**Hand-over after the customer visit: wired gaming headset**

The customer sells PC accessories to players who wear a headset for about four hours at a sitting. They want a wired, over-ear, closed-back stereo headset with a boom microphone on the wearer's left, a volume control on the headset, and a glow on the outside of both cups. Volume is 200,000 a year.

**Fit**
- Clamp force is 2.5 to 7 N with the ear cushions 145 mm apart, at every length setting, new and after four hours.
- People pull headsets open to 200 mm. It must not break.
- Length adjusts by at least 24 mm a side, in steps of 3 mm or less. It moves by hand at under 12 N and doesn't creep under its own weight.
- A cup pulled at full length holds 50 N.
- The ear opening is at least 52 x 38 mm and 18 mm deep.
- Mass is at most 300 g without cable and plugs.
- At the shortest setting it goes into a 225 x 225 mm tray, boom and loose cable aside.
- Nothing near the ear may pinch hair or rattle into the microphone.
- Worn cushions come off without tools.

**Connections**
- The PCs have separate 3.5 mm sockets for sound and microphone. The sound output is meant for 32 ohm headphones.
- Power for the light comes from a USB-A port, 5 V, at most 100 mA.
- The cable reaches at least 1.8 m. Tugs on it must not reach the soldered joints.
- The microphone stays where it is put.

**Use:** indoors, against skin and hair.

**Maker:** a plastics moulder with assembly benches. Its tools are two-plate with cold runners, so they feed at a piece's edge or through a central sprue. Assembly is by hand, with no welding.

The designer's answer:

**1. What the head asks of the band**

The hard requirement is a clamp that stays between 2.5 and 7 N over 24 mm of adjustment and four hours of wear. A longer setting puts the cushions further from the crown, so the force drops. I estimate the longest setting at two thirds of the shortest. Plastic also relaxes: polypropylene (PP) loses about half its stiffness in four hours under load.

- *PP band alone.* Set to the 7 N limit at the shortest setting, it gives 7 x 2/3 = 4.7 N at the longest and 2.3 N after four hours. That is too little.
- *ABS band with the steel strips chosen below, in the same section.* ABS is about half as stiff again as PP. The plastic's share of the new clamp rises from 3.6 to 5.4 N, and the strips' 2.4 N takes it to 7.8 N.
- *Steel band alone.* It holds its force, but needs separate housings for the adjustment joined to both ends.

I choose a moulded PP channel with two stainless spring strips, 4 x 1 x 190 mm, lying in it. The strips carry about 40% of the moment at first. When the PP's 60% halves, 70% remains. My estimates are 6.0 N (shortest) to 4.0 N (longest) when put on, and 70% of that, 4.2 to 2.8 N, after four hours.

The channel is 34 wide and 6.5 deep with 2 mm walls, open toward the head. The width holds a 20 mm slider, a strip lane on each side and the walls. The head pad sits on a limp carrier whose tongues slip behind the end covers, so the pad hardly stiffens the band.

**2. Cups without a pivot**

A fork with pivots would let each cup follow the head. It also adds two forks and four pivots, puts moving gaps beside the hair, and makes the leads flex across a joint. I mould the arm in one piece with the shell and let soft, slow foam take up what it can of the angle. The price appears in the check.

**3. Length adjustment**

Each arm ends in an acetal slider, 20 x 2.8 mm, running greased inside the band.

- **Track.** If the slider followed the band, at a radius of about 87 mm, the 24.3 mm stroke would turn the cup 16 degrees. On a flatter track of radius 120 it turns 24.3/120 rad = 12 degrees, so the cup leans less on long settings.
- **Support.** The slider bears at the band's mouth and on a guide 46 mm further up, at every setting.
- **Stress.** At the mouth, 6 N x 86 mm / 24.5 mm³ = 21 MPa, with the cable groove taken off the section.
- **Steps.** A V-shaped leaf of 0.2 mm spring steel presses into notches 2.7 mm apart, which gives nine clicks.
- **End stops.** A square boss on the band passes through a slot in the slider. A 50 N pull at the slider's inner edge acts 4.8 mm above the boss's root: 50 x 4.8 / 14 mm³ = 17 MPa, well under PP's yield of about 30 MPa. On the way in, the slot's other end meets the boss one click before the arm reaches the band. Without this stop the arm would close on the band's end and could catch hair. It leaves 27 - 2.7 = 24.3 mm of travel.

The cable to the right cup is pressed into a groove in the slider's back and knotted in each cup. Its slack lies under the crown.

**4. Sound**

A bought 40 mm, 32 ohm driver is glued into a ring on the baffle. The baffle has 37 holes of 3.2 mm: 298 mm² against a 951 mm² diaphragm, 31% open. A raised oval ring on the baffle presses the dust cloth against the cushion's leather back and separates the ear's side from the closed shell.

The volume control is a 16 mm thumbwheel with a twin 500 ohm potentiometer, at the back of the left cup. A control box on the cable would need its own case, and the cup has the room.

**5. Light within 100 mA**

At 7.4 mA each, 100 mA feeds 13 LEDs, or six a cup. Placed straight behind a ring some 200 mm round, they would sit about 33 mm apart and show as dots. Instead, four LEDs a cup shine into a clear polycarbonate light guide that spreads the light into a 1.85 mm wide ring round the cap. Eight LEDs draw 8 x (5 - 3) V / 270 ohm = 59 mA. The LEDs and resistors aren't in the model yet; its boards are bare.

**6. Boom and cable**

The boom is a bought sleeved gooseneck that holds 50 N mm. A microphone head of about 3 g at 115 mm and 7 g of neck at half that need 0.03 N x 115 + 0.07 N x 58 = 7.5 N mm.

The 2 m cable has a soft relief moulded on it, with flanges on both sides of the shell wall. A tie round the jacket bears on the inner flange, so a tug goes into the shell.

**7. Making the pieces**

- **Band:** PP, injection moulded in its relaxed curve. The screws of its two ends stand at 45 degrees, square to each other. The tool opens along one set, and side cores form the other end.
- **Shells, baffles, covers, caps:** ABS, injection moulded. The shells have 2 mm walls and 2 degrees of draft. Boom, cable and wheel pass through notches open to the rim, which need no side cores.
- **Edge gates:** these leave up to 0.5 mm standing. Baffle and arm cover each have a 0.6 mm relief opposite the other's gate, under the cushion. The cap is gated on a small flat.
- **Light guide and pad carrier:** fed by a central sprue. The stub is given free room.
- **Small mouldings:** slider in acetal; guide, boom root and microphone housing in ABS.
- **Leaf and strips:** the leaf is stamped from hard 301 strip. The strips are curved from flat wire, tighter than they sit, so that they don't rattle.
- **Cushions and pad:** moulded PU foam under 0.5 mm PU leather.
- **Cushion carrier:** PP, with four snap lugs on 45 degree ramps, so that the cushion pulls off.
- **Bought:** drivers, capsule, gooseneck, potentiometer, cable with plugs, and 2 mm thread-forming screws (20 of 6 mm in the cups, 6 of 7 mm in the band).

**8. Assembly**

1. Glue the drivers into the baffles.
2. Fit light guide, cap and LED board to each shell.
3. Build the microphone and boom. Lay boom and cable into the left shell's notches, then screw down the wired junction board.
4. Press the crossover cable into the sliders' grooves. Screw in sliders, arm covers and baffles, and test each cup flat on the bench.
5. Spring the strips into the band. Lay in leaf and slider, and screw on the guide.
6. Lay in the finished pad and screw on the end covers, which hold pad and strips.
7. Snap on the cushions.

**9. Check against the brief**

| Target | Verdict |
|---|---|
| Clamp 2.5 to 7 N | To be tested; estimated 6.0 N down to 2.8 N |
| Opened to 200 mm | To be tested; about 1.8% strain at the PP rims, which shouldn't break but may leave a slight set, and an estimated 55 MPa at the slider's root, close to acetal's yield of about 65 |
| Travel 24 mm, steps to 3 mm | Steps met: 2.7 mm. Travel met along the slider, 24.3 mm, but the cup's centre, 89 mm from the track's centre, moves only 89 x 24.3/120 = 18 mm. The customer must say which counts; if it is the cup, slider and slot must be longer, and the band's channel deeper where the longer slider's tip would meet its floor |
| Moves under 12 N, no creep | To be tested; estimated 6 to 9 N on the head, and at least 2.2 N off it against a 1.1 N cup |
| 50 N pull | To be tested; 17 MPa at the stop by calculation, but the arm's screws need a pull test |
| Ear opening | Size met: 59 x 43 mm. Depth to be tested: 21 mm with the cushion unloaded, less when worn |
| Mass 300 g | Met: 272 g |
| Tray 225 x 225 mm | Met: 202 wide, 204 tall over the cable relief |
| No pinching or rattle | Pinching between arm and band is met: there are no pivots, and the arm stops 2.7 mm short of the band's end, a gap in which hair of about 0.1 mm lies free. Rattle is to be tested, and so is whether the slider draws hair into the band's mouth |
| Cushions off without tools | To be tested; the snap lugs have 45 degree ramps, but the pull-off force isn't known yet |
| Plugs, 32 ohm, USB 100 mA | Met: two 3.5 mm plugs, one USB-A, 59 mA by calculation |
| Cable 1.8 m | Met: 2 m |
| Tugs kept off the solder | To be tested |
| Microphone stays put | Met by calculation: 7.5 of 50 N mm |
| Against skin and hair | Not shown yet: the suppliers of the PU leather and of the slider's grease, which is exposed on long settings, have to confirm them for skin contact |
| 200,000 a year | Processes chosen for it; mould cavities and bench hours are still to be worked out |

One fault and one trade-off remain. Without pivots, the top of a cushion lifts off a flat-sided head from the middle setting on, by up to an estimated 10 mm at the longest, and sound leaks there. This stays open: we need to ask the customer whether such a leak is allowed, and if not, the cups need pivots. The trade-off is that the PP does relax in wear; the strips make up for part of that, not all.

design.py (build123d, millimetres) builds the pieces and their assembly, and ends with product, the parts list, where each made piece names the folder of its shop programs. Part 1 of 2:

FILE: design.py
"""Wired over-ear headset with sliding cups, lit caps and a boom microphone. Left and right are the wearer's."""
from functools import cache
from math import cos, degrees, pi, radians, sin, tan

from build123d import *


WALL, LID, RIM, PLAY, DRAFT = 2, 1.6, 1.1, 0.2, 2  # housings, inset covers, the rim beside a cover, running play, degrees
PILOT, SCREW_HOLE, HEAD_HOLE, BOSS_D, SOCKET_D, SCREW_L = 1.6, 2.3, 4.1, 4.4, 6, 6  # 2 mm thread-forming screws
BAND_PILOT, BAND_SCREW_L, SLANT = 1.4, 7, 45  # in the softer band; the screws of its two ends stand square to each other
GATE_ROOM, GATE_R, SPRUE_D = 0.6, 6, 2.5  # room for an edge gate's vestige, the radius of its relief, and the stub of a central sprue

# Band: radii and angles about its centre. With its two steel strips it is the clamping spring
CENTRE_Z, BAND_IN, BAND_OUT, SHOULDER_OUT, BAND_W = 115.6, 85.5, 92, 96.5, 34
SEAM, END_WALL, STRIP, SHOULDER_END, PAD_START = 22.5, 1.3, 1.7, 28, 34.5
COVER_IN, LEDGE, FLOOR, COVER_W = BAND_IN - 0.7, BAND_IN + 1, BAND_OUT - WALL, BAND_W - 2 * (RIM + PLAY)
COVER_SCREWS, COVER_SEAT, COVER_BOSS = [(-26.8, y) for y in (-12.4, 12.4)], 82.8, 83.8
MOUTH_X = -LEDGE * sin(radians(SLANT - SEAM))

# Spring strips: they keep the clamp while the plastic band relaxes. Each lies in a groove beside the sliders, its ends on ribs of the end covers
SPRING_W, SPRING_T, SPRING_OUT, SPRING_END, SPRING_FREE = 4, 1, FLOOR + 0.5, 29.6, 4
SPRING_IN, SPRING_LANES = SPRING_OUT - SPRING_T, [y for x, y in COVER_SCREWS]  # the cover screws' bosses stop them lengthwise
SPRING_RIB_X, SPRING_RIB_L = -22.8, 2.8  # in the frame of the slanted screws

# Head pad: wrapped on a limp carrier, whose tongues slip behind the end covers as the band is spread
SKIN, HEM = 0.5, 4  # synthetic leather, and its turn behind the carrier
PAD_IN, PAD_W, PAD_END, TONGUE, TONGUE_T, PAD_WINDOW = 83.8, COVER_W - 2 * SKIN - 0.3, PAD_START + 0.6, (31.6, 36.8), 1.4, (43, 55.5)
PAD_SPRUE = LEDGE - SKIN
PAD_ROWS = [(PAD_START + 0.2, 0.6), (37.5, 2.8), (42, 4.8), (49, 6.8), (55, 7.8), (62, 8.5), (69, 8.8), (76, 9), (83, 9), (90, 9)]  # angle, depth

# Slider: it runs greased on a track flatter than the band, between the band's mouth and a guide 46 further up; lengths along it count from the detent, as if the arm were shut on the band
DETENT, SLIDER_IN, TRACK_R, SLIDER_T, SLIDER_W, SLIDER_PLAY = 54, 85.2, 120, 2.8, 20, 0.15
CLICK, CLICKS, NOTCH = 2.7, 10, 0.3
STROKE = CLICK * CLICKS
STEP = degrees(CLICK / TRACK_R)  # the slot stops the arm one step short of the band, so that it can't pinch hair
TRAVEL, SLIDER_TIP, SLOT, SLOT_W = STEP * (CLICKS - 1), STROKE + 5.5, (CLICK - 2.26, STROKE + 2.8), 4.9
CROSSOVER_D, GROOVE_W, GROOVE_H, GROOVE_Y = 1.4, 1.25, 1.5, 7.4  # the groove grips the cable's jacket
GUIDE_X, GUIDE_IN, GUIDE_SEAT, GUIDE_BOSS, GUIDE_W, RAIL_Y, RIB_T = 13.8, 81.3, 82.3, 83.4, 9.5, 9.2, 1.2  # in the frame of the slanted screws
SLIDER_SCREWS, SLIDER_SEAT, SLIDER_BOSS, FOOT_X, COLLAR_T = [(73, y) for y in (-4, 4)], -2.7, -1, 69.5, 2.3  # in the cup's frame
LEAF_T, LEAF_W, LEAF_LEG, LEAF_ANGLE, LEAF_FREE, LEAF_R, LEAF_WINDOW = 0.2, 12, 8.3, 11.6, 5.5, 0.8, 5.6  # presses with 4 N in a notch, 7 N on a crest
LEAF_SEAT = (FLOOR ** 2 - LEAF_LEG ** 2) ** 0.5

# Cup: x up the arm, y across, z outward from the rim
CUP_X, CUP_Z, LEAN = 65.5, -50.5, 19
CUP_A, CUP_B, CUP_H, ARM_W, ARM_BACK_R, NECK_ANGLE, NECK_END = 51, 43, 25, 33, 78, 52, 72
FLANK = [(36.5, 25.5), (37.6, 22.8), (40, 19.2), (44.5, 14.7), (51, 10.8), (56, 9), (60.5, 8.2), (64, 8.6), (67.5, 11), (69, 14)]  # x, z
CAP_A, CAP_B, CAP_SEAT, GLOW_W, GLOW_T = 35, 29.3, 22, 2, 1.4  # the light ring
CAP_FLAT = CAP_A - GLOW_W - GATE_ROOM  # keeps the cap's gate off the ring; both ends have it, so that the cap fits either way round
CAP_SCREWS, LED_Z, BOARD_T, LED_BOARD = [(-22, 0), (22, 0)], 17, 1, (52, 36)
LEDS, PIPE_D, PIPE_Z = [(x, y) for x in (-11, 11) for y in (-9, 9)], 4, LED_Z + 1.3  # each shines into a light pipe of the diffuser
BAFFLE_SCREWS, BAFFLE_SEAT, BAFFLE_BOSS = [(x, y) for x in (-36, 36) for y in (-18, 18)], 6, 7.3
ARM_SCREW, ARM_SEAT, ARM_BOSS, ARM_GATE_Y = (47.5, 0), 2, 3.3, 10
BAFFLE_END, TAB_Y, TAB_Z, TAB_W, TAB_T = 43, 12, -11.4, 2.6, 1.1
DRIVER_D, DRIVER_OPEN, DRIVER_Z, DRIVER_TAGS = 40, 34.8, 2.6, [(-1.7, -12.4), (1.7, -12.4)]
CARRIER_OPEN, LUG_X, LUG_W, LUG_T, BARB, CATCH_Z, LEAD_IN = (64, 54), 21, 5, 1, 0.55, 4.2, 0.8
SEAL_A, SEAL_B, SEAL_W, SEAL_H = 31.7, 25, 1.2, 2.3
LUGS = [Pos(x, 0) * Rot(0, 0, turn) * Pos(0, CARRIER_OPEN[1] / 2) for x in (-LUG_X, LUG_X) for turn in (0, 180)]

# Cushion: z toward the head; sections as (inset from the outline, z, share of a pleat's depth)
CUSHION_A, CUSHION_B, SKIRT_H, LIP, CLOTH_T, PLEATS, PLEAT = 50.5, 42.5, 7, 7, 0.5, 44, 1.4
CUSHION_Z = SKIN + LID + CLOTH_T + SKIN
CUSHION = [(SKIN, CUSHION_Z, 0), (SKIN, 5, 0), (1, SKIRT_H, 0.5), (0.1, 9.5, 1), (0.2, 13, 0.8), (1.5, 17.3, 0.3), (4.8, 21.6, 0), (10.5, 24, 0), (16, 22.2, 0), (19.5, 17, 0), (20.6, 10, 0), (20.8, CUSHION_Z, 0)]
EAR_A, EAR_B = 29.5, 21.5  # the ear's opening
FOAM = [(1.6, CUSHION_Z), (2, 10), (2.8, 17), (5.4, 21.2), (10.5, 23.4), (15.6, 21.7), (18.9, 16.8), (19.9, 10), (20.2, CUSHION_Z)]

# Left cup: boom, cable and volume wheel
PORT_Z, ROOT_ANGLE, ROOT_D, ROOT_L, ROOT_PLATE, ROOT_DEEP, ROOT_EARS = 4.7, 121, 8.6, 15, (14, 6), 3.1, 18
CABLE_D, CABLE_IN, RELIEF_NECK, RELIEF_L = 3.2, 14, 6, 9.5
FLANGE_W, FLANGE_T, FLANGE_UP = 13, 2.4, 1.7
WHEEL_D, WHEEL_Y, WHEEL_Z, WHEEL_T, BOARD_Z = 16, -36.7, 2.1, 2.2, 6.4
JUNCTION = [(-17, -19), (-17, -37), (-8, -39.5), (8, -39.5), (17, -37), (17, -19)]
JUNCTION_SCREWS, PITCH, WIRE_HOLE = [(-13, -32.5), (13, -32.5)], 2.4, 0.8


def row(count, x, y, pitch=PITCH):
    return [(x + pitch * (k - (count - 1) / 2), y) for k in range(count)]


JUNCTION_PADS = {"J1": row(7, -PITCH, -25), "J2": row(4, -1.2, -21.5), "J3": row(4, 9.6, -21.5), "J4": row(2, -12, -21.5, 5), "RV1": row(5, 0, -29.5, 2)}
LED_PADS = {"J1": row(4, 6, -15), "J2": row(2, -6, -15)}

# Microphone: x from the gooseneck to the tip
BOOM_D, BOOM_BORE, BOOM_IN_ROOT, BOOM_STRAIGHT, BOOM_IN_HEAD = 4.6, 2.2, 11, 2.5, 8
MIC_D, MIC_L, MIC_BORE, MIC_SEAM, MIC_OPEN, KEEL = 10.4, 30, 7.4, -2.4, (4.5, 27.5), 6.8
CAPSULE_D, CAPSULE_H, CAPSULE_PADS, BOOT_T, BOOT_BORE = 6, 2.7, (-1.5, 1.5), 0.8, 5.7
CAPSULE_X = MIC_OPEN[1] - BOOT_T - CAPSULE_H
BOOM_BEND, MIC_AT, MIC_WAY = [(41, -70, 16), (23.5, -77, 9), (1.5, -79, 6)], (-23.5, -76, 8), (-1, 0.13, 0.11)

BASE = (Align.CENTER, Align.CENTER, Align.MIN)
CUT, COMMON = Mode.SUBTRACT, Mode.INTERSECT


def radial(angle, r=0):
    """The frame on the band at this angle: x up along it, z outward."""
    return Rot(0, -angle, 0) * Location(Plane((r, 0, 0), (0, 0, 1), (1, 0, 0)))


END = radial(SLANT)
TRACK = Rot(0, -DETENT, 0) * Pos(SLIDER_IN - TRACK_R, 0)  # the centre that the slider turns about
CUP = Pos(CUP_X, 0, CUP_Z) * radial(-LEAN)
BAND = CUP.inverse()  # the band's frame, seen from the cup
ARM_TIP, ARM_ANGLE = (BAND * radial(SEAM, BAND_IN)).position, SEAM + LEAN
ARM_R = -ARM_TIP.Z / (1 - cos(radians(ARM_ANGLE)))  # the arm's inner face is tangent to the rim and to the band
ARM_START = ARM_TIP.X - ARM_R * sin(radians(ARM_ANGLE))
COLLAR_X = ARM_TIP.X - COLLAR_T
SIDES = [Rot(0, 0, 0), Rot(0, 0, 180)]


def on_oval(a, b, angle):
    """The frame on an oval: x inward, y up, z along it."""
    c, s = cos(radians(angle)), sin(radians(angle))
    return Location(Plane((a * c, b * s, 0), (-b * c, -a * s, 0), (-a * s, b * c, 0)))


ROOT = on_oval(CUP_A, CUP_B, ROOT_ANGLE) * Pos(0, PORT_Z) * Rot(0, -90, 0)  # x along the wall, y off the rim, z out of the cup
RELIEF = on_oval(CUP_A, CUP_B, 180) * Pos(0, PORT_Z) * Rot(0, -90, 0)
WHEEL_SLOT = on_oval(CUP_A, CUP_B, 270) * Pos(0, PORT_Z) * Rot(0, -90, 0)


def polar(r, angle):
    return r * cos(radians(angle)), r * sin(radians(angle))


def post(d, start, end, draft=1):
    """A round boss or hole along z: d across at start, and wider by its draft at end."""
    wide = d + 2 * abs(end - start) * tan(radians(draft))
    return Solid.make_cone(d / 2, wide / 2, abs(end - start), Plane((0, 0, start), z_dir=(0, 0, end - start))) if draft else Solid.make_cylinder(d / 2, abs(end - start), Plane((0, 0, min(start, end))))


def slab(x0, x1, width, z0, z1, y=0):
    return Solid.make_box(x1 - x0, width, z1 - z0, Plane((x0, y - width / 2, z0)))


def arc(r0, r1, width, start, end, draft=0):
    """A curved bar about the band's centre, narrower outward by its draft."""
    outer = width / 2 - (r1 - r0) * tan(radians(draft))
    with BuildPart() as bar:
        with BuildSketch(Plane(Rot(0, -start, 0))):
            Polygon((r0, -width / 2), (r1, -outer), (r1, outer), (r0, width / 2), align=None)
        revolve(axis=-Axis.Y, revolution_arc=end - start)
    return bar.part


def track(z0, z1, width, start=-70, end=SLIDER_TIP, draft=0):
    """A curved bar along the slider's track, from z0 to z1 outside the slider's inner face."""
    return TRACK * arc(TRACK_R + z0, TRACK_R + z1, width, degrees(start / TRACK_R), degrees(end / TRACK_R), draft)


def screw_socket(seat, top, face):
    """A sunk seat for a screw's head behind a cover: the socket, and its stepped hole."""
    return post(SOCKET_D, top, face), post(HEAD_HOLE, seat, face - 2) + post(SCREW_HOLE, seat, top + 3, 0)


def pilot(face, seat, d=PILOT, length=SCREW_L):
    return post(d + 0.08, face - 0.5, seat + length + 0.55, -0.5)


# ---------------------------------------------------------------- band

def band_body(wall):
    """The band with its raised shoulders, or the room inside it."""
    low, high = polar(BAND_OUT - wall, PAD_START - wall / 4), polar(SHOULDER_OUT - wall, SHOULDER_END - wall / 2)
    with BuildPart() as body:
        add(arc(BAND_IN - wall / 2, SHOULDER_OUT - wall, BAND_W - 2 * wall, SEAM, 180 - SEAM, DRAFT))
        with BuildSketch(Plane.XZ):
            with BuildLine():
                ThreePointArc(low, (0, BAND_OUT - wall), (-low[0], low[1]))
                ramp = TangentArc(low, high, tangent=(low[1], -low[0]))
                mirror(ramp, Plane.YZ)
                Polyline(high, (110, high[1]), (110, 110), (-110, 110), (-110, high[1]), (-high[0], high[1]))
            make_face()
        extrude(amount=BAND_W, both=True, mode=CUT)
    return body.part


def guide_boss(play=0):
    """The square boss that passes through leaf and slider, keys the guide, and stops the slider both ways."""
    with BuildPart() as boss:
        with BuildSketch(Plane.XY.offset(GUIDE_BOSS)), Locations((GUIDE_X, 0)):
            RectangleRounded(BOSS_D + 2 * play, BOSS_D + 2 * play, 0.8)
        extrude(amount=6.5, taper=-0.6)
    return boss.part


def make_headband():
    with BuildPart() as end_wall:  # the slider bears on its mouth
        with BuildSketch(Plane.XY.offset(SHOULDER_OUT)), Locations((MOUTH_X + END_WALL / 2, 0)):
            Rectangle(END_WALL + 0.4, BAND_W)
        extrude(amount=-18, taper=0.7)
    with BuildPart() as room:
        add(band_body(WALL))
        add([Pos(0, y) * arc(SPRING_IN, SPRING_OUT, SPRING_W + 2 * PLAY, SPRING_END, 180 - SPRING_END, DRAFT) for y in SPRING_LANES])  # grooves for the spring strips
        with Locations(*SIDES):
            add(END * end_wall.part, mode=CUT)
            for x, y in COVER_SCREWS:  # each boss is tied to the side wall
                add([END * Pos(x, y) * post(BOSS_D, COVER_BOSS, SHOULDER_OUT), END * slab(x - 1.5, x + 1.5, BOSS_D, COVER_BOSS, SHOULDER_OUT, y * 1.2)], mode=CUT)
            add([END * slab(GUIDE_X - 3.5, GUIDE_X + 3.5, RIB_T, GUIDE_BOSS, SHOULDER_OUT, y) for y in (-RAIL_Y, RAIL_Y)], mode=CUT)  # rails keep the slider from flattening the leaf
            add(track(-5, SLIDER_T + SLIDER_PLAY, SLIDER_W + 2 * PLAY + 0.55, -55, 10, DRAFT))
            add([END * Pos(*p) * post(SOCKET_D + 2 * PLAY, COVER_BOSS, COVER_SEAT - 5) for p in COVER_SCREWS])
        add(arc(BAND_IN - 2, LEDGE, BAND_W - 2 * RIM + 0.1, SEAM - 1, 181 - SEAM, DRAFT))  # rebate for the covers and the pad
    with BuildPart() as band:
        add(band_body(0))
        fillet([e for e in band.edges() if abs(e.center().Y) > 10 and min(Vector(v.X, 0, v.Z).length for v in e.vertices()) > FLOOR], 1.2)
        add(room.part, mode=CUT)
        with Locations(*SIDES):
            add(END * guide_boss())
            add([END * Pos(*p) * pilot(COVER_BOSS, COVER_SEAT, BAND_PILOT, BAND_SCREW_L) for p in COVER_SCREWS], mode=CUT)
            add(END * Pos(GUIDE_X, 0) * pilot(GUIDE_BOSS, GUIDE_SEAT, BAND_PILOT, BAND_SCREW_L), mode=CUT)
    return band.part


def make_spring_strip():
    with BuildPart() as strip:
        add(arc(SPRING_IN, SPRING_OUT, SPRING_W, SPRING_END, 180 - SPRING_END))
    return strip.part


def make_end_cover():
    socket, hole = screw_socket(COVER_SEAT, COVER_BOSS, COVER_SEAT - 5)
    z, x = polar(COVER_IN, SEAM + STRIP - SLANT)
    with BuildPart() as ribs:  # the spring strips bear on them
        with BuildSketch(Plane.XY.offset(COVER_SEAT)), Locations(*[(SPRING_RIB_X, y) for y in SPRING_LANES]):
            Rectangle(SPRING_RIB_L, RIB_T)
        extrude(amount=5, taper=1)
    with BuildPart() as cover:
        add(arc(COVER_IN, LEDGE, COVER_W, SEAM + 0.1, PAD_START))
        add(arc(COVER_IN, FLOOR, SLIDER_W, SEAM + 0.1, PAD_START) & END * slab(-FLOOR, MOUTH_X + END_WALL, BAND_W, 0, FLOOR))  # closes the mouth under the slider
        add(END * ribs.part & arc(COVER_IN, SPRING_IN, BAND_W, SEAM, PAD_START))
        with Locations(*[END * Pos(*p) for p in COVER_SCREWS]):
            add(socket)
            add(hole, mode=CUT)
        add([arc(60, COVER_IN, BAND_W, SEAM, 90), track(-SLIDER_PLAY, 5, SLIDER_W + 2 * PLAY, draft=-DRAFT)], mode=CUT)
        add(END * slab(x - 0.25, x + 0.25, BAND_W, z - 2, z + 0.5), mode=CUT)  # the strip at the seam is one with the cover
    return cover.part


def guide_windows():
    """Room in the pad for both guides and their screws, and for the pad's slip."""
    return [side * (slab(*PAD_WINDOW, GUIDE_W + 1, 50, 80) - arc(60, GUIDE_IN, BAND_W, SEAM, 90)) for side in SIDES]


def make_pad_carrier():
    tongue_w, top = BAND_W - 2 * WALL - 4 * PLAY, LEDGE + 0.1 + TONGUE_T
    with BuildPart() as carrier:
        add(arc(PAD_IN, LEDGE - SKIN - 0.06, PAD_W, PAD_END, 180 - PAD_END, DRAFT))
        with Locations(*SIDES):
            add([arc(BAND_IN, top, tongue_w, PAD_END, TONGUE[1]), arc(LEDGE + 0.1, top, tongue_w, *TONGUE)])
        add([arc(SLIDER_IN - PLAY, FLOOR, SLIDER_W + 1, SEAM, 180 - SEAM, -DRAFT), *guide_windows()], mode=CUT)
        add(post(SPRUE_D, PAD_SPRUE, PAD_IN + 0.5))  # the sprue's stub stands free in the band's channel
    return carrier.part


def pad_body(inset, back, rows=PAD_ROWS):
    """The head pad less inset, its sides running straight up to the radius back."""
    half, sections = COVER_W / 2 - inset, []
    for angle, depth in rows + [(180 - a, d) for a, d in rows[-2::-1]]:
        crown = [(0, half * cos(t), PAD_IN - (depth - inset) * sin(t) ** 0.7) for t in (pi * k / 8 for k in range(1, 8))]
        sides = Wire.make_polygon([(0, -half, PAD_IN), (0, -half, back), (0, half, back), (0, half, PAD_IN)], close=False)
        sections.append(radial(angle) * Wire([Edge.make_spline([Vector(p) for p in [(0, half, PAD_IN), *crown, (0, -half, PAD_IN)]], parameters=list(range(9))), *sides.edges()]))
    return Solid.make_loft(sections)


def pad_lining():
    return pad_body(SKIN, LEDGE - SKIN, [(PAD_END - 0.05, PAD_ROWS[0][1] + 0.2), *PAD_ROWS[1:]])


def pad_opening():
    """The back of the pad between its hems, and where the carrier's tongues pass."""
    with BuildPart() as opening:
        add(arc(BAND_IN, FLOOR, COVER_W - 2 * HEM, PAD_END, 180 - PAD_END))
        with Locations(*SIDES):
            add(arc(BAND_IN, FLOOR, COVER_W - 2 * SKIN - 0.1, PAD_END - 0.05, TONGUE[1] + 0.2))
    return opening.part


def make_pad_foam():
    with BuildPart() as foam:
        add(pad_body(SKIN, LEDGE, PAD_ROWS[2:]))
        add([arc(PAD_IN - 0.1, BAND_OUT, BAND_W, SEAM, 180 - SEAM), *guide_windows()], mode=CUT)
    return foam.part


def make_pad_cover():
    reach = polar(LEDGE - SKIN, PAD_ROWS[0][0])[0]
    with BuildPart() as leather:
        add(pad_body(0, LEDGE) & slab(-reach, reach, BAND_W, 0, BAND_OUT))
        add([pad_lining(), pad_opening()], mode=CUT)
    return leather.part


def tab_windows(depth):
    return [slab(COLLAR_X - 0.2, COLLAR_X + depth, TAB_W + 2 * PLAY, TAB_Z - 0.05, TAB_Z + TAB_T + PLAY, y) for y in (-TAB_Y, TAB_Y)]

def make_slider():
    hole = screw_socket(SLIDER_SEAT, SLIDER_BOSS, SLIDER_SEAT - 3)[1]
    with BuildPart() as collar:  # closes the arm's end and is one with the strip that shows above the arm cover
        with BuildSketch(Plane.XZ), Locations((COLLAR_X + COLLAR_T / 2, ARM_TIP.Z)):
            Trapezoid(COLLAR_T, 16, 89.4, align=(Align.CENTER, Align.MIN))
        extrude(amount=ARM_W, both=True)
        with BuildSketch(Plane.XZ), Locations((COLLAR_X + COLLAR_T / 2, ARM_TIP.Z)):  # thicker under the strip
            Trapezoid(COLLAR_T + 0.4, 8.6, 89, rotation=180, align=(Align.CENTER, Align.MAX))
        extrude(amount=SLIDER_W / 2 - PLAY, both=True)
        add(cup_body(WALL, WALL + 0.15), mode=COMMON)
        add([inboard(0), *tab_windows(4)], mode=CUT)
    with BuildPart() as notches:  # on the face that the clamp compresses
        with BuildSketch(Plane.XZ):
            Polygon(*[polar(TRACK_R + SLIDER_T + 0.02 - NOTCH * (k % 2), STEP * (k - 1) / 2) for k in range(2, 2 * CLICKS + 3)], polar(TRACK_R + 10, TRAVEL / 2), align=None)
        extrude(amount=LEAF_W / 2 + PLAY, both=True)
    stop = (BAND * TRACK * radial(degrees(SLOT[1] / TRACK_R), TRACK_R)).position.Z
    with BuildPart() as slider:
        add(BAND * track(0, SLIDER_T, SLIDER_W, draft=DRAFT))
        add(slab(0, COLLAR_X, BAND_W, SLIDER_BOSS, 20), mode=CUT)
        add([slab(FOOT_X, COLLAR_X - 2, SLIDER_W - 2 * PLAY, SLIDER_BOSS - SLIDER_T, SLIDER_BOSS) - inboard(LID + PLAY), collar.part])
        root = [e for e in slider.edges().filter_by(Axis.Y) if e.length > SLIDER_W - 1 and COLLAR_X - 3 < e.center().X < ARM_TIP.X + 1 and TAB_Z + 1 < e.center().Z < SLIDER_SEAT - 3]
        fillet(root, 0.6)
        add(BAND * track(-0.1, SLIDER_T + 1, SLOT_W, SLOT[0], SLIDER_TIP, -DRAFT) & slab(0, 150, BAND_W, stop, 0), mode=CUT)
        add([BAND * TRACK * notches.part, *[Pos(*p) * hole for p in SLIDER_SCREWS]], mode=CUT)
        add(BAND * Pos(0, GROOVE_Y) * track(SLIDER_T - GROOVE_H, 8, GROOVE_W, end=SLIDER_TIP + 1, draft=-1), mode=CUT)  # open from the tip through the collar to the foot
    return slider.part


def make_slider_guide():
    hole = screw_socket(GUIDE_SEAT, GUIDE_BOSS, GUIDE_SEAT - 3)[1]
    with BuildPart() as guide:
        with BuildSketch(Plane.XY.offset(GUIDE_IN)), Locations((GUIDE_X, 0)):
            RectangleRounded(GUIDE_W, GUIDE_W, 1)
        extrude(amount=5, taper=DRAFT)
        add(END.inverse() * track(-0.02, 5, BAND_W), mode=CUT)  # the leaf presses the slider on this face
        add([guide_boss(0.1), Pos(GUIDE_X, 0) * hole], mode=CUT)
    return guide.part


def make_detent_leaf():
    with BuildPart() as leaf:
        with BuildSketch(Plane.XZ):
            with BuildLine():
                x, z = polar(LEAF_LEG + LEAF_R * tan(radians(LEAF_ANGLE)), LEAF_ANGLE)
                FilletPolyline((-x, 0), (0, z), (x, 0), radius=LEAF_R)
                offset(amount=LEAF_T, side=Side.LEFT)
            make_face()
        extrude(amount=LEAF_W / 2, both=True)
        with BuildSketch():  # lies over the guide's boss
            RectangleRounded(LEAF_WINDOW, SLOT_W, 0.5)
        extrude(amount=3, mode=CUT)
    return leaf.part


# ---------------------------------------------------------------- cups

@cache
def prism(inset):
    """The drafted outline of cup and arm."""
    with BuildPart() as body:
        for z in (-18, CUP_H + 2):
            less = inset + z * tan(radians(DRAFT))
            with BuildSketch(Plane.XY.offset(z)):
                with BuildLine():
                    oval = EllipticalCenterArc((0, 0), CUP_A - less, CUP_B - less, start_angle=NECK_ANGLE, arc_size=360 - 2 * NECK_ANGLE)
                    y = ARM_W / 2 - less
                    neck = Spline(oval @ 0, (NECK_END, y), tangents=(-(oval % 0), (1, 0)))
                    mirror(neck, Plane.XZ)
                    Polyline((NECK_END, y), (100, y), (100, -y), (NECK_END, -y))
                make_face()
        loft(ruled=True)
    return body.part


def inboard(depth):
    """All that lies on the head's side of the rim, and depth beyond it."""
    with BuildPart() as body:
        with BuildSketch(Plane.XZ):
            with BuildLine():
                bend = JernArc((ARM_START, depth), (1, 0), ARM_R + depth, -70)
                Polyline(bend @ 1, ((bend @ 1).X, -60), (-90, -60), (-90, depth), bend @ 0)
            make_face()
        extrude(amount=80, both=True)
    return body.part


@cache
def cup_body(wall, inset):
    """Cup and arm, smaller by wall on top and by inset at the sides."""
    flank = Edge.make_spline([Vector(p) for p in FLANK])
    with BuildPart() as scoop:
        with BuildSketch(Plane.XZ):
            with BuildLine():
                curve = Spline(*[flank @ (k / 12) + (flank % (k / 12)).rotate(Axis.Z, -90) * wall for k in range(13)])
                Polyline(curve @ 1, ((curve @ 1).X, 30), ((curve @ 0).X, 30), curve @ 0)
            make_face()
        revolve(axis=Axis.Z)
    with BuildPart() as body:
        add(slab(-60, 55, 100, -18, CAP_SEAT - wall if wall else CUP_H))
        add(BAND * Pos(polar(SHOULDER_OUT - ARM_BACK_R, SEAM)[0], 0, polar(SHOULDER_OUT - ARM_BACK_R, SEAM)[1]) * arc(40, ARM_BACK_R - wall, 100, -15, SEAM))
        add(prism(inset), mode=COMMON)
        add(scoop.part.transform_geometry(Matrix([[1, 0, 0, 0], [0, CUP_B / CUP_A, 0, 0], [0, 0, 1, 0]])), mode=CUT)
    return body.part


@cache
def lid(inset, gap):
    """The layer that baffle and arm cover fill."""
    with BuildPart() as layer:
        add(prism(inset))
        split(bisect_by=Plane.YZ.offset(COLLAR_X + RIM - inset), keep=Keep.BOTTOM)
        fillet([e for e in layer.faces().sort_by(Axis.X)[-1].edges() if abs(e.center().Y) > 1], 1)
        add(inboard(LID), mode=COMMON)
        add(inboard(-gap), mode=CUT)
    return layer.part


def shell(bosses=(), holes=()):
    seats = [(BAFFLE_SCREWS, BAFFLE_BOSS, BAFFLE_SEAT), ([ARM_SCREW], ARM_BOSS, ARM_SEAT), (SLIDER_SCREWS, SLIDER_BOSS, SLIDER_SEAT), *bosses]
    with BuildPart() as room:
        add([cup_body(WALL, WALL), lid(RIM, 1)])
        add([Pos(*p) * post(BOSS_D, face, CUP_H) for places, face, seat in seats for p in places], mode=CUT)
        with Locations(*CAP_SCREWS):
            add(post(BOSS_D + 2.8, LED_Z, CUP_H), mode=CUT)
        add([slab(ARM_TIP.X + 1, 95, RIB_T, ARM_TIP.Z, 0, y) - BAND * track(-10, SLIDER_T, BAND_W) for x, y in SLIDER_SCREWS], mode=CUT)  # ribs bear on the slider at the seam
    with BuildPart() as cup:
        add(cup_body(0, 0))
        chamfer([e for e in cup.faces().filter_by(GeomType.CYLINDER).sort_by(Axis.Z)[-1].edges() if abs(e.center().Y) > 10], 1.2)  # along the arm's back
        fillet(cup.faces().sort_by(Axis.Z)[-1].edges(), 0.8)  # the rim round the cap
        add(inboard(0), mode=CUT)
        add(room.part, mode=CUT)
        with BuildSketch(Plane.XY.offset(CAP_SEAT)):  # seat of the diffuser
            Ellipse(CAP_A, CAP_B)
        extrude(amount=4, mode=CUT)
        add(post(SPRUE_D + 1.5, CAP_SEAT - WALL - 1, CAP_SEAT + 1), mode=CUT)  # clears the diffuser's sprue stub
        with Locations(*LEDS):
            add(post(PIPE_D + 2 * PLAY, CAP_SEAT - WALL - 1, CAP_SEAT + 1), mode=CUT)
        with Locations(*CAP_SCREWS):
            add(post(BOSS_D + 0.2, LED_Z - 1, CAP_SEAT + 1), mode=CUT)
        add([*[Pos(*p) * pilot(face, seat) for places, face, seat in seats for p in places], *holes], mode=CUT)
    return cup.part


def notch(width, top, d=0, play=0):
    """The outline of a notch in the side wall, open to the rim, with a round top d across."""
    with BuildSketch() as outline:
        with Locations((0, top - PORT_Z + play)):
            Trapezoid(width + 2 * play + 0.6, top + 1, 90 - DRAFT, align=(Align.CENTER, Align.MAX))
        if d:
            Circle(d / 2 + play)
    return outline.sketch


def notches(reach=2):
    shapes = [(ROOT, notch(*ROOT_PLATE, ROOT_D, 0.1)), (RELIEF, notch(RELIEF_NECK - 0.2, PORT_Z + 0.5, RELIEF_NECK)), (WHEEL_SLOT, notch(WHEEL_D - 1.4, WHEEL_Z + WHEEL_T + 0.5))]
    return [frame * Pos(0, 0, -ROOT_DEEP) * Solid.extrude(shape.face(), (0, 0, ROOT_DEEP + reach)) for frame, shape in shapes]


def make_right_shell():
    return shell()


def make_left_shell():
    return shell([(JUNCTION_SCREWS, BOARD_Z + BOARD_T, BOARD_Z)], notches())


def make_arm_cover():
    socket, hole = screw_socket(ARM_SEAT, ARM_BOSS, LID / 2)
    with BuildPart() as cover:
        add(lid(RIM + PLAY, 0))
        split(bisect_by=Plane.YZ.offset(BAFFLE_END + PLAY))
        add(Pos(BAFFLE_END + PLAY + GATE_ROOM - GATE_R, 0) * post(2 * GATE_R, 0, LID), mode=CUT)  # clears the baffle's gate, under the cushion
        add([slab(COLLAR_X - 1, COLLAR_X + 1.6, TAB_W, TAB_Z, TAB_Z + TAB_T, y) for y in (-TAB_Y, TAB_Y)])  # tabs in the slider's collar
        with Locations(ARM_SCREW):
            add(socket)
            add(hole, mode=CUT)
    return cover.part


def make_baffle():
    socket, hole = screw_socket(BAFFLE_SEAT, BAFFLE_BOSS, LID / 2)
    with BuildPart() as window:  # its chamfer leads a lug of the cushion in
        for z, more in ((0, LEAD_IN), (LEAD_IN, 0), (LID + 1, 0)):
            with BuildSketch(Plane.XY.offset(z)), Locations((0, LUG_T / 2 + 0.35)):
                Rectangle(LUG_W + 2 * (PLAY + more), LUG_T + 0.8 + 2 * more)
        loft(ruled=True)
    with BuildPart() as baffle:
        add(lid(RIM + PLAY, 0))
        split(bisect_by=Plane.YZ.offset(BAFFLE_END), keep=Keep.BOTTOM)
        add(Pos(BAFFLE_END - GATE_ROOM + GATE_R, ARM_GATE_Y) * post(2 * GATE_R, 0, LID), mode=CUT)  # clears the arm cover's gate
        add(post(DRIVER_D + 2.8, LID, DRIVER_Z + 1.8, 0))  # seat and ring for the driver
        add([post(DRIVER_OPEN, LID, DRIVER_Z, 0), post(DRIVER_D + 0.3, DRIVER_Z, DRIVER_Z + 2, 0)], mode=CUT)
        with BuildSketch():  # this ring seats on the cushion, and shuts the lugs' windows off from the ear
            Ellipse(SEAL_A, SEAL_B)
            Ellipse(SEAL_A - SEAL_W, SEAL_B - SEAL_W, mode=CUT)
        extrude(amount=-SEAL_H)
        for k in range(4):
            with PolarLocations(5 * k, max(6 * k, 1)):
                Cylinder(1.6, 3 * LID, mode=CUT)
        with Locations(*LUGS):
            add(slab(-LUG_W / 2, LUG_W / 2, 1.3, LID, CATCH_Z, -0.75))  # the catch
            add(window.part, mode=CUT)
        with Locations(*BAFFLE_SCREWS):
            add(socket)
            add(hole, mode=CUT)
    return baffle.part


def light_cones():
    return [Solid.make_cone(PIPE_D / 2, 0.15, PIPE_D / 2 - 0.15, Plane((*p, CAP_SEAT + GLOW_T), z_dir=(0, 0, -1))) for p in LEDS]


def make_diffuser():  # a light guide: 45 degree cones turn the light from the pipes into the plate, and its 45 degree edge turns it out through the textured ring
    with BuildPart() as diffuser:
        for z, less in ((CAP_SEAT, GLOW_T), (CAP_SEAT + GLOW_T, 0), (CUP_H, 0)):
            with BuildSketch(Plane.XY.offset(z)):
                Ellipse(CAP_A - 0.15 - less, CAP_B - 0.15 - less)
        loft(ruled=True)
        with BuildSketch(Plane.XY.offset(CAP_SEAT + GLOW_T)):
            Ellipse(CAP_A - GLOW_W, CAP_B - GLOW_W)
        extrude(amount=3, mode=CUT)
        with Locations(*LEDS):
            add(post(PIPE_D, PIPE_Z, CAP_SEAT))
        add(post(SPRUE_D, PIPE_Z, CAP_SEAT))  # the sprue is cut level with the pipes, where its end stands free
        add(light_cones(), mode=CUT)
        with Locations(*CAP_SCREWS):
            add(post(BOSS_D + 0.5, LED_Z, CUP_H, 0), mode=CUT)
    return diffuser.part


def make_cap():
    with BuildPart() as cap:
        with BuildSketch(Plane.XY.offset(CAP_SEAT + GLOW_T)):
            Ellipse(CAP_A - GLOW_W - 0.15, CAP_B - GLOW_W - 0.15)
            Rectangle(2 * CAP_FLAT, 2 * CAP_B, mode=COMMON)
        extrude(amount=LID + 0.2)
        fillet(cap.edges().group_by(Axis.Z)[-1], 0.6)
        with Locations(*CAP_SCREWS):
            add(post(BOSS_D, LED_Z + PLAY / 2, CAP_SEAT + GLOW_T))  # short of the board, so that its screw draws the cap tight
            add(pilot(LED_Z, LED_Z - BOARD_T), mode=CUT)
    return cap.part


def board(outline, screws, pads):
    with BuildPart() as bare:
        with BuildSketch():
            Polygon(*outline, align=None)
            with Locations(*screws):
                Circle(1.1, mode=CUT)
            with Locations(*sum(pads.values(), [])):
                Circle(WIRE_HOLE / 2, mode=CUT)
        extrude(amount=BOARD_T)
    return bare.part


LED_OUTLINE = [(x * LED_BOARD[0] / 2, y * LED_BOARD[1] / 2) for x, y in ((-1, -1), (1, -1), (1, 1), (-1, 1))]


def make_led_board():
    return board(LED_OUTLINE, CAP_SCREWS, LED_PADS)


def make_junction_board():
    return board(JUNCTION, JUNCTION_SCREWS, JUNCTION_PADS)


# ---------------------------------------------------------------- cushions

def make_cushion_carrier():
    with BuildPart() as lug:  # 30 degrees in, 45 out
        with BuildSketch(Plane.YZ):
            Polygon((0, -SKIN), (LUG_T + 0.1, -SKIN), (LUG_T - 0.1, CATCH_Z + 2), (0.2, CATCH_Z + 2), (-BARB, CATCH_Z + BARB + 0.1), (-BARB, CATCH_Z + BARB - 0.1), (-0.05, CATCH_Z - 0.05), align=None)
        extrude(amount=LUG_W / 2, both=True)
        chamfer(lug.edges().filter_by(Axis.Y).group_by(Axis.Z)[-1], LEAD_IN)  # pointed, to find its window
    with BuildPart() as carrier:
        with BuildSketch(Plane.XY.offset(-SKIN)):
            Ellipse(CUSHION_A - 1.3, CUSHION_B - 1.3)
            RectangleRounded(*CARRIER_OPEN, 7, mode=CUT)
        extrude(amount=-LID)
        with Locations(*LUGS):
            add(lug.part)
    return carrier.part


def ring(section, count):
    """A closed loft round the cushion's oval through section(k)."""
    wires = [on_oval(CUSHION_A, CUSHION_B, 180 + 360 * k / count) * section(k) for k in range(count)]
    return Solid.make_loft(wires + wires[:1])


def curve(points):
    return Edge.make_spline([Vector(p) for p in points], parameters=list(range(len(points))))


def cover_lines(k):
    """Face and back of the leather at station k: every third is a crease, long and short in turn."""
    depth = PLEAT * (k % 3 == 0 and k > 0)
    points = [Vector(x + depth * share ** (1 + 2 * (k % 2)), z) for x, z, share in CUSHION]
    back = [p + (points[min(i + 1, len(points) - 1)] - points[max(i - 1, 0)]).normalized().rotate(Axis.Z, -90) * SKIN for i, p in enumerate(points)]
    back[0].Y = back[-1].Y = CUSHION_Z
    return curve(points), curve(back)


def make_cushion_cover():
    def section(k):
        face, back = cover_lines(k)
        return Wire([face, Edge.make_line(face @ 1, back @ 1), back, Edge.make_line(back @ 0, face @ 0)])
    return ring(section, 3 * PLEATS)


def make_cushion_back():  # shuts the foam in, so that the baffle's ring seals on leather
    with BuildPart() as back:
        with BuildSketch():
            Ellipse(CUSHION_A - SKIN, CUSHION_B - SKIN)
            Ellipse(EAR_A, EAR_B, mode=CUT)
        extrude(amount=SKIN)
    return back.part


def make_cushion_foam():
    return ring(lambda k: Wire([curve(FOAM), Edge.make_line(FOAM[-1], FOAM[0])]), 36)


def skirt_body(inset):
    with BuildPart() as body:
        with BuildSketch(Plane.XY.offset(inset)):
            Ellipse(CUSHION_A - inset, CUSHION_B - inset)
        extrude(amount=SKIRT_H + inset)
        fillet(body.edges().group_by(Axis.Z)[0], 1.2 - inset)
    return body.part


def make_cushion_skirt():
    with BuildPart() as skirt:
        add(skirt_body(0))
        add(skirt_body(SKIN), mode=CUT)
        with BuildSketch():
            Ellipse(CUSHION_A - LIP, CUSHION_B - LIP)
        extrude(amount=SKIRT_H, mode=CUT)
    return skirt.part


def make_dust_cloth():
    with BuildPart() as cloth:
        with BuildSketch():
            Ellipse(CUSHION_A - SKIN, CUSHION_B - SKIN)
        extrude(amount=CLOTH_T)
    return cloth.part


# ---------------------------------------------------------------- boom and cable

def make_boom_root():
    with BuildPart() as root:
        with BuildSketch(Plane.XY.offset(-ROOT_DEEP)):
            add(notch(*ROOT_PLATE))
        extrude(amount=ROOT_DEEP + 1)
        add(ROOT.inverse() * (prism(0) - inboard(0)), mode=COMMON)  # the plate is flush with the shell
        add(post(ROOT_D - 0.3, ROOT_L, -ROOT_DEEP, 0.5))
        fillet(root.edges().group_by(Axis.Z)[-1], 0.6)
        add(slab(-ROOT_EARS / 2, ROOT_EARS / 2, 6, -ROOT_DEEP - 1.3, -ROOT_DEEP))  # ears behind the wall
        add(ROOT.inverse() * lid(RIM, 1), mode=CUT)
        add([post(BOOM_D + 0.1, ROOT_L - BOOM_IN_ROOT, ROOT_L, 0.5), post(3.4, ROOT_L - BOOM_IN_ROOT + 1, -ROOT_DEEP - 2)], mode=CUT)
    return root.part


def make_strain_relief():
    with BuildPart() as relief:
        add(post(RELIEF_NECK, -ROOT_DEEP, 0, 0))
        add(slab(-RELIEF_NECK / 2 + 0.05, RELIEF_NECK / 2 - 0.05, PORT_Z, -ROOT_DEEP, 0, -PORT_Z / 2))  # fills the notch down to the rim
        add(slab(-FLANGE_W / 2, FLANGE_W / 2, LID + 0.1, -ROOT_DEEP, -RIM, (LID + 0.1) / 2 - PORT_Z), mode=CUT)  # clears the baffle
        add(slab(-FLANGE_W / 2, FLANGE_W / 2, RELIEF_NECK + FLANGE_UP, -ROOT_DEEP - FLANGE_T, -ROOT_DEEP, FLANGE_UP / 2))  # the inner flange bears on three sides of the notch
        add(post(RELIEF_NECK + 2, 0, 1.5, 0))
        add(post(CABLE_D + 1.4, RELIEF_L, 1.5, 2))
        for k in range(4):  # ribs
            add(post(7.2 - 0.5 * k, 2.3 + 2 * k, 3.5 + 2 * k, 0))
        add(make_cable_end(), mode=CUT)
    return relief.part


def barrel(d, start, end, draft=0):
    return Rot(0, 90, 0) * post(d, start, end, draft)


def mic_room():
    with BuildPart() as room:
        add([barrel(MIC_BORE, 0, MIC_L), slab(0, MIC_L, MIC_BORE, -MIC_D, 0), slab(0, MIC_L, 2 * MIC_D, -MIC_D, MIC_SEAM)])
        with BuildSketch(Plane.XZ), Locations((sum(MIC_OPEN) / 2, 0)):
            Trapezoid(MIC_OPEN[1] - MIC_OPEN[0] + 0.2, MIC_D + 1, 89)
        extrude(amount=MIC_D, both=True, mode=COMMON)
        with Locations(*[(CAPSULE_X - 0.7, y, MIC_SEAM) for y in (-MIC_BORE / 2, MIC_BORE / 2)]):  # ribs behind the capsule
            Wedge(1.1, MIC_D / 2 - MIC_SEAM, 2.6, -0.1, -0.1, 1.2, 2.7, rotation=(90, 0, 0), align=(Align.CENTER, Align.MIN, Align.CENTER), mode=CUT)
        add(slab(BOOM_IN_HEAD, BOOM_IN_HEAD + RIB_T, MIC_BORE, BOOM_BORE / 2 + PLAY, MIC_D), mode=CUT)  # the gooseneck's stop
    return room.part

def make_mic_housing():
    with BuildPart() as housing:
        add(barrel(MIC_D, 0, MIC_L))
        fillet(housing.edges().filter_by(GeomType.CIRCLE), 0.7)
        add(mic_room(), mode=CUT)
        add(slab(MIC_L - 4.5, MIC_L + 1, 3, MIC_D / 2 - 0.6, MIC_D), mode=CUT)  # window at the tip
        add([barrel(BOOM_D + 0.1, MIC_OPEN[0] + 1, -1, 0.5), barrel(BOOM_D + 1.1, 0.8, -1)], mode=CUT)  # the gooseneck's hole and the recess round it
        add(barrel(1.6, MIC_OPEN[1] - 1, MIC_L + 1), mode=CUT)  # sound port
    return housing.part


def make_mic_cover():
    start, end = MIC_OPEN[0] + 0.1, MIC_OPEN[1] - 0.1
    with BuildPart() as cover:
        for z, short, wide in ((-3.6, 1, 7), (-KEEL, 6.5, 4.5)):  # the keel
            with BuildSketch(Plane.XY.offset(z)), Locations(((start + end) / 2 - short / 6, 0)):
                RectangleRounded(end - start - short, wide, 1)
        loft()
        add(barrel(MIC_D, start, end))
        split(bisect_by=Plane.XY.offset(MIC_SEAM), keep=Keep.BOTTOM)
        add([barrel(MIC_BORE, 0, MIC_L), slab(start + 3.5, end - 6, 2.6, 1.4 - KEEL, 0)], mode=CUT)
        add([slab(BOOM_IN_HEAD + 2, end - 6, 1, MIC_SEAM - 0.5, MIC_SEAM + 1.5, side * (MIC_BORE / 2 - 0.55)) for side in (-1, 1)])  # lips locate it in the housing
    return cover.part


def make_mic_boot():
    with BuildPart() as boot:
        add(post(CAPSULE_D + 2 * BOOT_T, 0, CAPSULE_H + BOOT_T, 0))
        add([post(BOOT_BORE, 0, CAPSULE_H, 0), post(3, 0, 5, 0)], mode=CUT)
    return boot.part


# ---------------------------------------------------------------- bought parts

def make_screw(length=SCREW_L):
    with BuildPart() as screw:
        with BuildSketch(Plane.XZ):
            Polygon((0, -length), (0.2, -length), (1, 1.6 - length), (1, 0), (1.9, 0), (1.9, 0.95), (1.3, 1.65), (0, 1.65), align=None)
        revolve(axis=Axis.Z)
        with Locations(Pos(0, 0, 0.7), Pos(0, 0, 0.7) * Rot(0, 0, 90)):
            Box(2, 0.5, 1, align=BASE, mode=CUT)
    return screw.part


def make_driver():
    with BuildPart() as driver:
        with BuildSketch(Plane.XZ):  # dome, diaphragm, rim, basket and magnet cup
            Polygon((0, 0.8), (6, 2.2), (DRIVER_OPEN / 2, 0.5), (DRIVER_OPEN / 2, 0), (DRIVER_D / 2, 0), (DRIVER_D / 2, 1.2), (17.2, 1.2), (16.7, 3.5), (8.5, 3.5), (8.5, 5.5), (0, 5.5), align=None)
        revolve(axis=Axis.Z)
        with Locations(*DRIVER_TAGS):
            add(post(2.6, 3.5, 4.2, 0))
    return driver.part


def make_capsule():
    with BuildPart() as capsule:
        add(post(CAPSULE_D, 0, CAPSULE_H, 0))
        with Locations(*[(0, y) for y in CAPSULE_PADS]):
            add(post(1.3, -0.2, 0, 0))
    return capsule.part


def make_volume_pot():
    top = WHEEL_Z + WHEEL_T
    with BuildPart() as pot:
        add(Pos(0, WHEEL_Y) * post(7.6, top + 0.1, BOARD_Z, 0))
        add(Pos(0, WHEEL_Y) * post(3, WHEEL_Z + 0.6, BOARD_Z, 0))
        add(slab(-5.6, 5.6, 7, BOARD_Z - 1, BOARD_Z, WHEEL_Y + 4.5))
        with Locations(*JUNCTION_PADS["RV1"]):
            add(post(0.6, BOARD_Z, BOARD_Z + BOARD_T + 0.8, 0))
    return pot.part


def make_volume_wheel():
    with BuildPart() as wheel:
        add(post(WHEEL_D, 0, WHEEL_T, 0))
        add(post(3.1, 0.5, WHEEL_T, 0), mode=CUT)
        with PolarLocations(WHEEL_D / 2, 36):
            Cylinder(0.35, 3 * WHEEL_T, mode=CUT)
    return wheel.part


def make_cable_end():  # the main cable where it is anchored
    with BuildPart() as jacket:
        add(post(CABLE_D, -CABLE_IN, RELIEF_L, 0))
    return jacket.part


def make_cable_tie():
    with BuildPart() as tie:
        add([post(CABLE_D + 2, 0, 2.5, 0), slab(CABLE_D / 2, CABLE_D / 2 + 3.6, 4.6, 0, 2.5)])
        add(post(CABLE_D, 0, 2.5, 0), mode=CUT)
    return tie.part


def make_audio_plug():  # 3.5 mm three-pole plug to IEC 60603-11
    with BuildPart() as plug:
        with BuildSketch(Plane.XZ):
            Polygon((0, 0), (1.8, 0), (2.4, 8), (4, 9), (4, 26), (1.75, 26), (1.75, 35.3), (1.25, 36.2), (1.5, 38.8), (0.6, 40), (0, 40), align=None)
        revolve(axis=Axis.Z)
    return plug.part


def make_usb_plug():  # USB-A shell 12 x 4.5
    with BuildPart() as plug:
        add(slab(-8, 8, 8, 9, 28))
        fillet(plug.edges().filter_by(Axis.Z), 2.4)
        add([post(4, 0, 9, 5), slab(-6, 6, 4.5, 28, 40)])
        add(slab(-5.7, 5.7, 1.95, 31, 40, 0.975), mode=CUT)
    return plug.part


def make_splitter():
    with BuildPart() as splitter:
        add(slab(-6, 6, 8, 0, 18))
        fillet(splitter.edges(), 2.5)
    return splitter.part


TOP = Pos(0, 0, CENTRE_Z)
SHORTEST = TRACK * Rot(0, STEP, 0) * TRACK.inverse()  # the cups are drawn at their inner stop, one click out
LEFT, RIGHT = CUPS = [TOP * side * SHORTEST * CUP for side in SIDES]
ENDS = [TOP * side for side in SIDES]
MIC = Location(Plane(MIC_AT, MIC_WAY, Vector(MIC_WAY).cross(Vector(0, 0, 1)).cross(Vector(MIC_WAY))))
CAPSULE = MIC * Pos(CAPSULE_X, 0) * Rot(0, 90, 0)


def at(frame, *point):
    return (frame * Pos(*point)).position


def way(frame, *direction):
    return at(frame, *direction) - frame.position


BOOM = LEFT * ROOT * Pos(0, 0, ROOT_L + BOOM_STRAIGHT)  # where the gooseneck begins to bend


def boom_line():
    neck = at(MIC, -1, 0, 0)
    bend = Edge.make_spline([BOOM.position, *map(Vector, BOOM_BEND), neck], [way(BOOM, 0, 0, 1), way(MIC, 1, 0, 0)])
    return Wire([bend, Edge.make_line(neck, at(MIC, BOOM_IN_HEAD, 0, 0))])


def make_gooseneck_end():
    with BuildPart() as end:
        add(post(BOOM_D, -BOOM_IN_ROOT - BOOM_STRAIGHT, 0, 0))
        Sphere(BOOM_D / 2 - 0.05)
        add(post(BOOM_BORE, -BOOM_IN_ROOT - BOOM_STRAIGHT, BOOM_D, 0), mode=CUT)
    return end.part


def make_gooseneck():
    with BuildPart() as neck:
        with BuildSketch(Plane(BOOM)):
            Circle(BOOM_D / 2)
            Circle(BOOM_BORE / 2, mode=CUT)
        sweep(path=boom_line())
        with Locations(BOOM):
            Sphere(BOOM_D / 2 - 0.05, mode=CUT)
    return neck.part


TIE = LEFT * RELIEF * Pos(0, 0, -ROOT_DEEP - FLANGE_T - 2.5)
SPLITTER = Location(Plane((235, 120, 4), (1, 0, 0), (0, -1, 0)))
PLUGS = [SPLITTER * Pos(x, 0, 55) for x in (-16, 0, 20)]

if __name__ == "__main__":
    FLIP = Rot(180, 0, 0)
    SEATS = [*[cup * Pos(*p, z) for cup in CUPS for places, z in ((CAP_SCREWS, LED_Z - BOARD_T), (SLIDER_SCREWS, SLIDER_SEAT), ([ARM_SCREW], ARM_SEAT), (BAFFLE_SCREWS, BAFFLE_SEAT)) for p in places],
             *[LEFT * Pos(*p, BOARD_Z) for p in JUNCTION_SCREWS]]
    BAND_SEATS = [end * END * seat for end in ENDS for seat in (Pos(GUIDE_X, 0, GUIDE_SEAT), *[Pos(*p, COVER_SEAT) for p in COVER_SCREWS])]

    def copies(make, places):
        piece = make()
        return [place * piece for place in places]

    assembly = Compound(children=[
        TOP * make_headband(),  # Headband-1
        *copies(make_spring_strip, [TOP * Pos(0, y) for y in SPRING_LANES]),  # Spring strip
        *copies(make_end_cover, ENDS),  # End cover
        TOP * make_pad_carrier(),  # Pad carrier-1
        TOP * make_pad_foam(),  # Pad foam-1
        TOP * make_pad_cover(),  # Pad cover-1
        *copies(make_slider, CUPS),  # Slider
        *copies(make_slider_guide, [end * END for end in ENDS]),  # Slider guide
        *copies(make_detent_leaf, [end * radial(DETENT, LEAF_SEAT) * FLIP for end in ENDS]),  # Detent leaf
        LEFT * make_left_shell(),  # Left shell-1
        RIGHT * make_right_shell(),  # Right shell-1
        *copies(make_arm_cover, CUPS),  # Arm cover
        *copies(make_diffuser, CUPS),  # Diffuser
        *copies(make_cap, CUPS),  # Cap
        *copies(make_led_board, [cup * Pos(0, 0, LED_Z - BOARD_T) for cup in CUPS]),  # LED board
        *copies(make_baffle, CUPS),  # Baffle
        *copies(make_driver, [cup * Pos(0, 0, DRIVER_Z) for cup in CUPS]),  # Driver
        *copies(make_cushion_carrier, CUPS),  # Cushion carrier
        *copies(make_cushion_skirt, [cup * FLIP for cup in CUPS]),  # Cushion skirt
        *copies(make_dust_cloth, [cup * FLIP * Pos(0, 0, SKIN + LID) for cup in CUPS]),  # Dust cloth
        *copies(make_cushion_back, [cup * FLIP * Pos(0, 0, CUSHION_Z - SKIN) for cup in CUPS]),  # Cushion back
        *copies(make_cushion_foam, [cup * FLIP for cup in CUPS]),  # Cushion foam
        *copies(make_cushion_cover, [cup * FLIP for cup in CUPS]),  # Cushion cover
        LEFT * Pos(0, 0, BOARD_Z) * make_junction_board(),  # Junction board-1
        LEFT * make_volume_pot(),  # Volume pot-1
        LEFT * Pos(0, WHEEL_Y, WHEEL_Z) * make_volume_wheel(),  # Volume wheel-1
        LEFT * RELIEF * make_strain_relief(),  # Strain relief-1
        LEFT * RELIEF * make_cable_end(),  # Main cable-1
        TIE * make_cable_tie(),  # Cable tie-1
        LEFT * ROOT * make_boom_root(),  # Boom root-1
        BOOM * make_gooseneck_end(),  # Gooseneck end-1
        make_gooseneck(),  # Gooseneck-1
        MIC * make_mic_housing(),  # Mic housing-1
        MIC * make_mic_cover(),  # Mic cover-1
        CAPSULE * make_mic_boot(),  # Mic boot-1
        CAPSULE * make_capsule(),  # Mic capsule-1
        SPLITTER * make_splitter(),  # Cable splitter-1
        *copies(make_audio_plug, PLUGS[:2]),  # Audio plug
        PLUGS[2] * make_usb_plug(),  # USB plug-1
        *copies(make_screw, [seat * FLIP for seat in SEATS]),  # Screw
        *copies(lambda: make_screw(BAND_SCREW_L), [seat * FLIP for seat in BAND_SEATS]),  # Band screw
    ])

    def made(material, finish, *names, **more):
        return {name: {"folder": name.lower().replace(" ", "_"), "material": material, "finish": finish, **more} for name in names}

    def bought(name, material, finish, grams):
        return {"bought": name, "material": material, "finish": finish, "grams": grams}

    def screws(first, count, name="Screw"):
        return [f"{name}-{first + k}" for k in range(count)]

    def put(names, direction, travel=30, **more):
        return {"put": names, "from": direction, "travel": travel, **more}

    def via(body, frame, point, direction):
        return [body, at(frame, *point), way(frame, *direction)]

    def cable(d, *through, finish="black rubber"):
        return {"d": d, "finish": finish, "through": list(through)}

    def back(stop):
        return [stop[0], stop[1], -stop[2]]

    BLACK, LEATHER = "#262628 plastic", "#1b1b1c leather"
    POT = "thumbwheel potentiometer 16 mm, twin 500 ohm reverse log"  # into 32 ohm it gives -3 dB a tenth back from full, -11 dB half way and -21 dB at a quarter
    NECK = "gooseneck 4.6 x 120, PVC sleeved, plain ends, holds 0.05 N m"
    OPEN, DOWN = way(LEFT, 0, 0, -1), (0, 0, -1)
    bodies = {"band": []}
    joins = [["Pad foam-1", "Pad carrier-1", "glue"], ["Pad cover-1", "Pad carrier-1", "glue"], ["Volume pot-1", "Junction board-1", "solder"],
             ["Boom root-1", "Left shell-1", "glue"], ["Gooseneck end-1", "Boom root-1", "glue"], ["Gooseneck-1", "Mic housing-1", "glue"], ["Mic cover-1", "Mic housing-1", "glue"], ["Mic boot-1", "Mic housing-1", "press"],
             ["Mic boot-1", "Mic capsule-1", "press"], ["Strain relief-1", "Main cable-1", "overmould"], ["Cable tie-1", "Main cable-1", "tie"]]
    fittings = {"right": [], "left": [  # all leads are soldered to the junction board before it is screwed down
        {"group": "cable", "steps": [{"put": ["Main cable-1"]}, put(["Strain relief-1"], way(LEFT * RELIEF, 0, 0, -1)), {"put": ["Cable tie-1"], "in_place": "tied"}]}, put(["@cable"], OPEN),
        {"group": "boom", "steps": [{"group": "capsule", "steps": [{"put": ["Mic boot-1"]}, put(["Mic capsule-1"], way(MIC, -1, 0, 0))]},
                                    {"put": ["Mic housing-1"]}, put(["@capsule"], way(MIC, 0, 0, -1)), put(["Gooseneck-1", "Gooseneck end-1"], way(MIC, -1, 0, 0), 12), put(["Mic cover-1"], way(MIC, 0, 0, -1)),
                                    put(["Boom root-1"], way(LEFT * ROOT, 0, 0, -1), 15)]}, put(["@boom"], OPEN, 15),
        {"group": "volume", "steps": [{"put": ["Junction board-1"]}, put(["Volume pot-1", "Volume wheel-1"], OPEN)]}, put(["@volume"], OPEN), put(screws(19, 2), OPEN)]}
    joints, stops, bends, bench, hang, close, last, crossing, cables = [], [], [], [], [], [], [], [], []
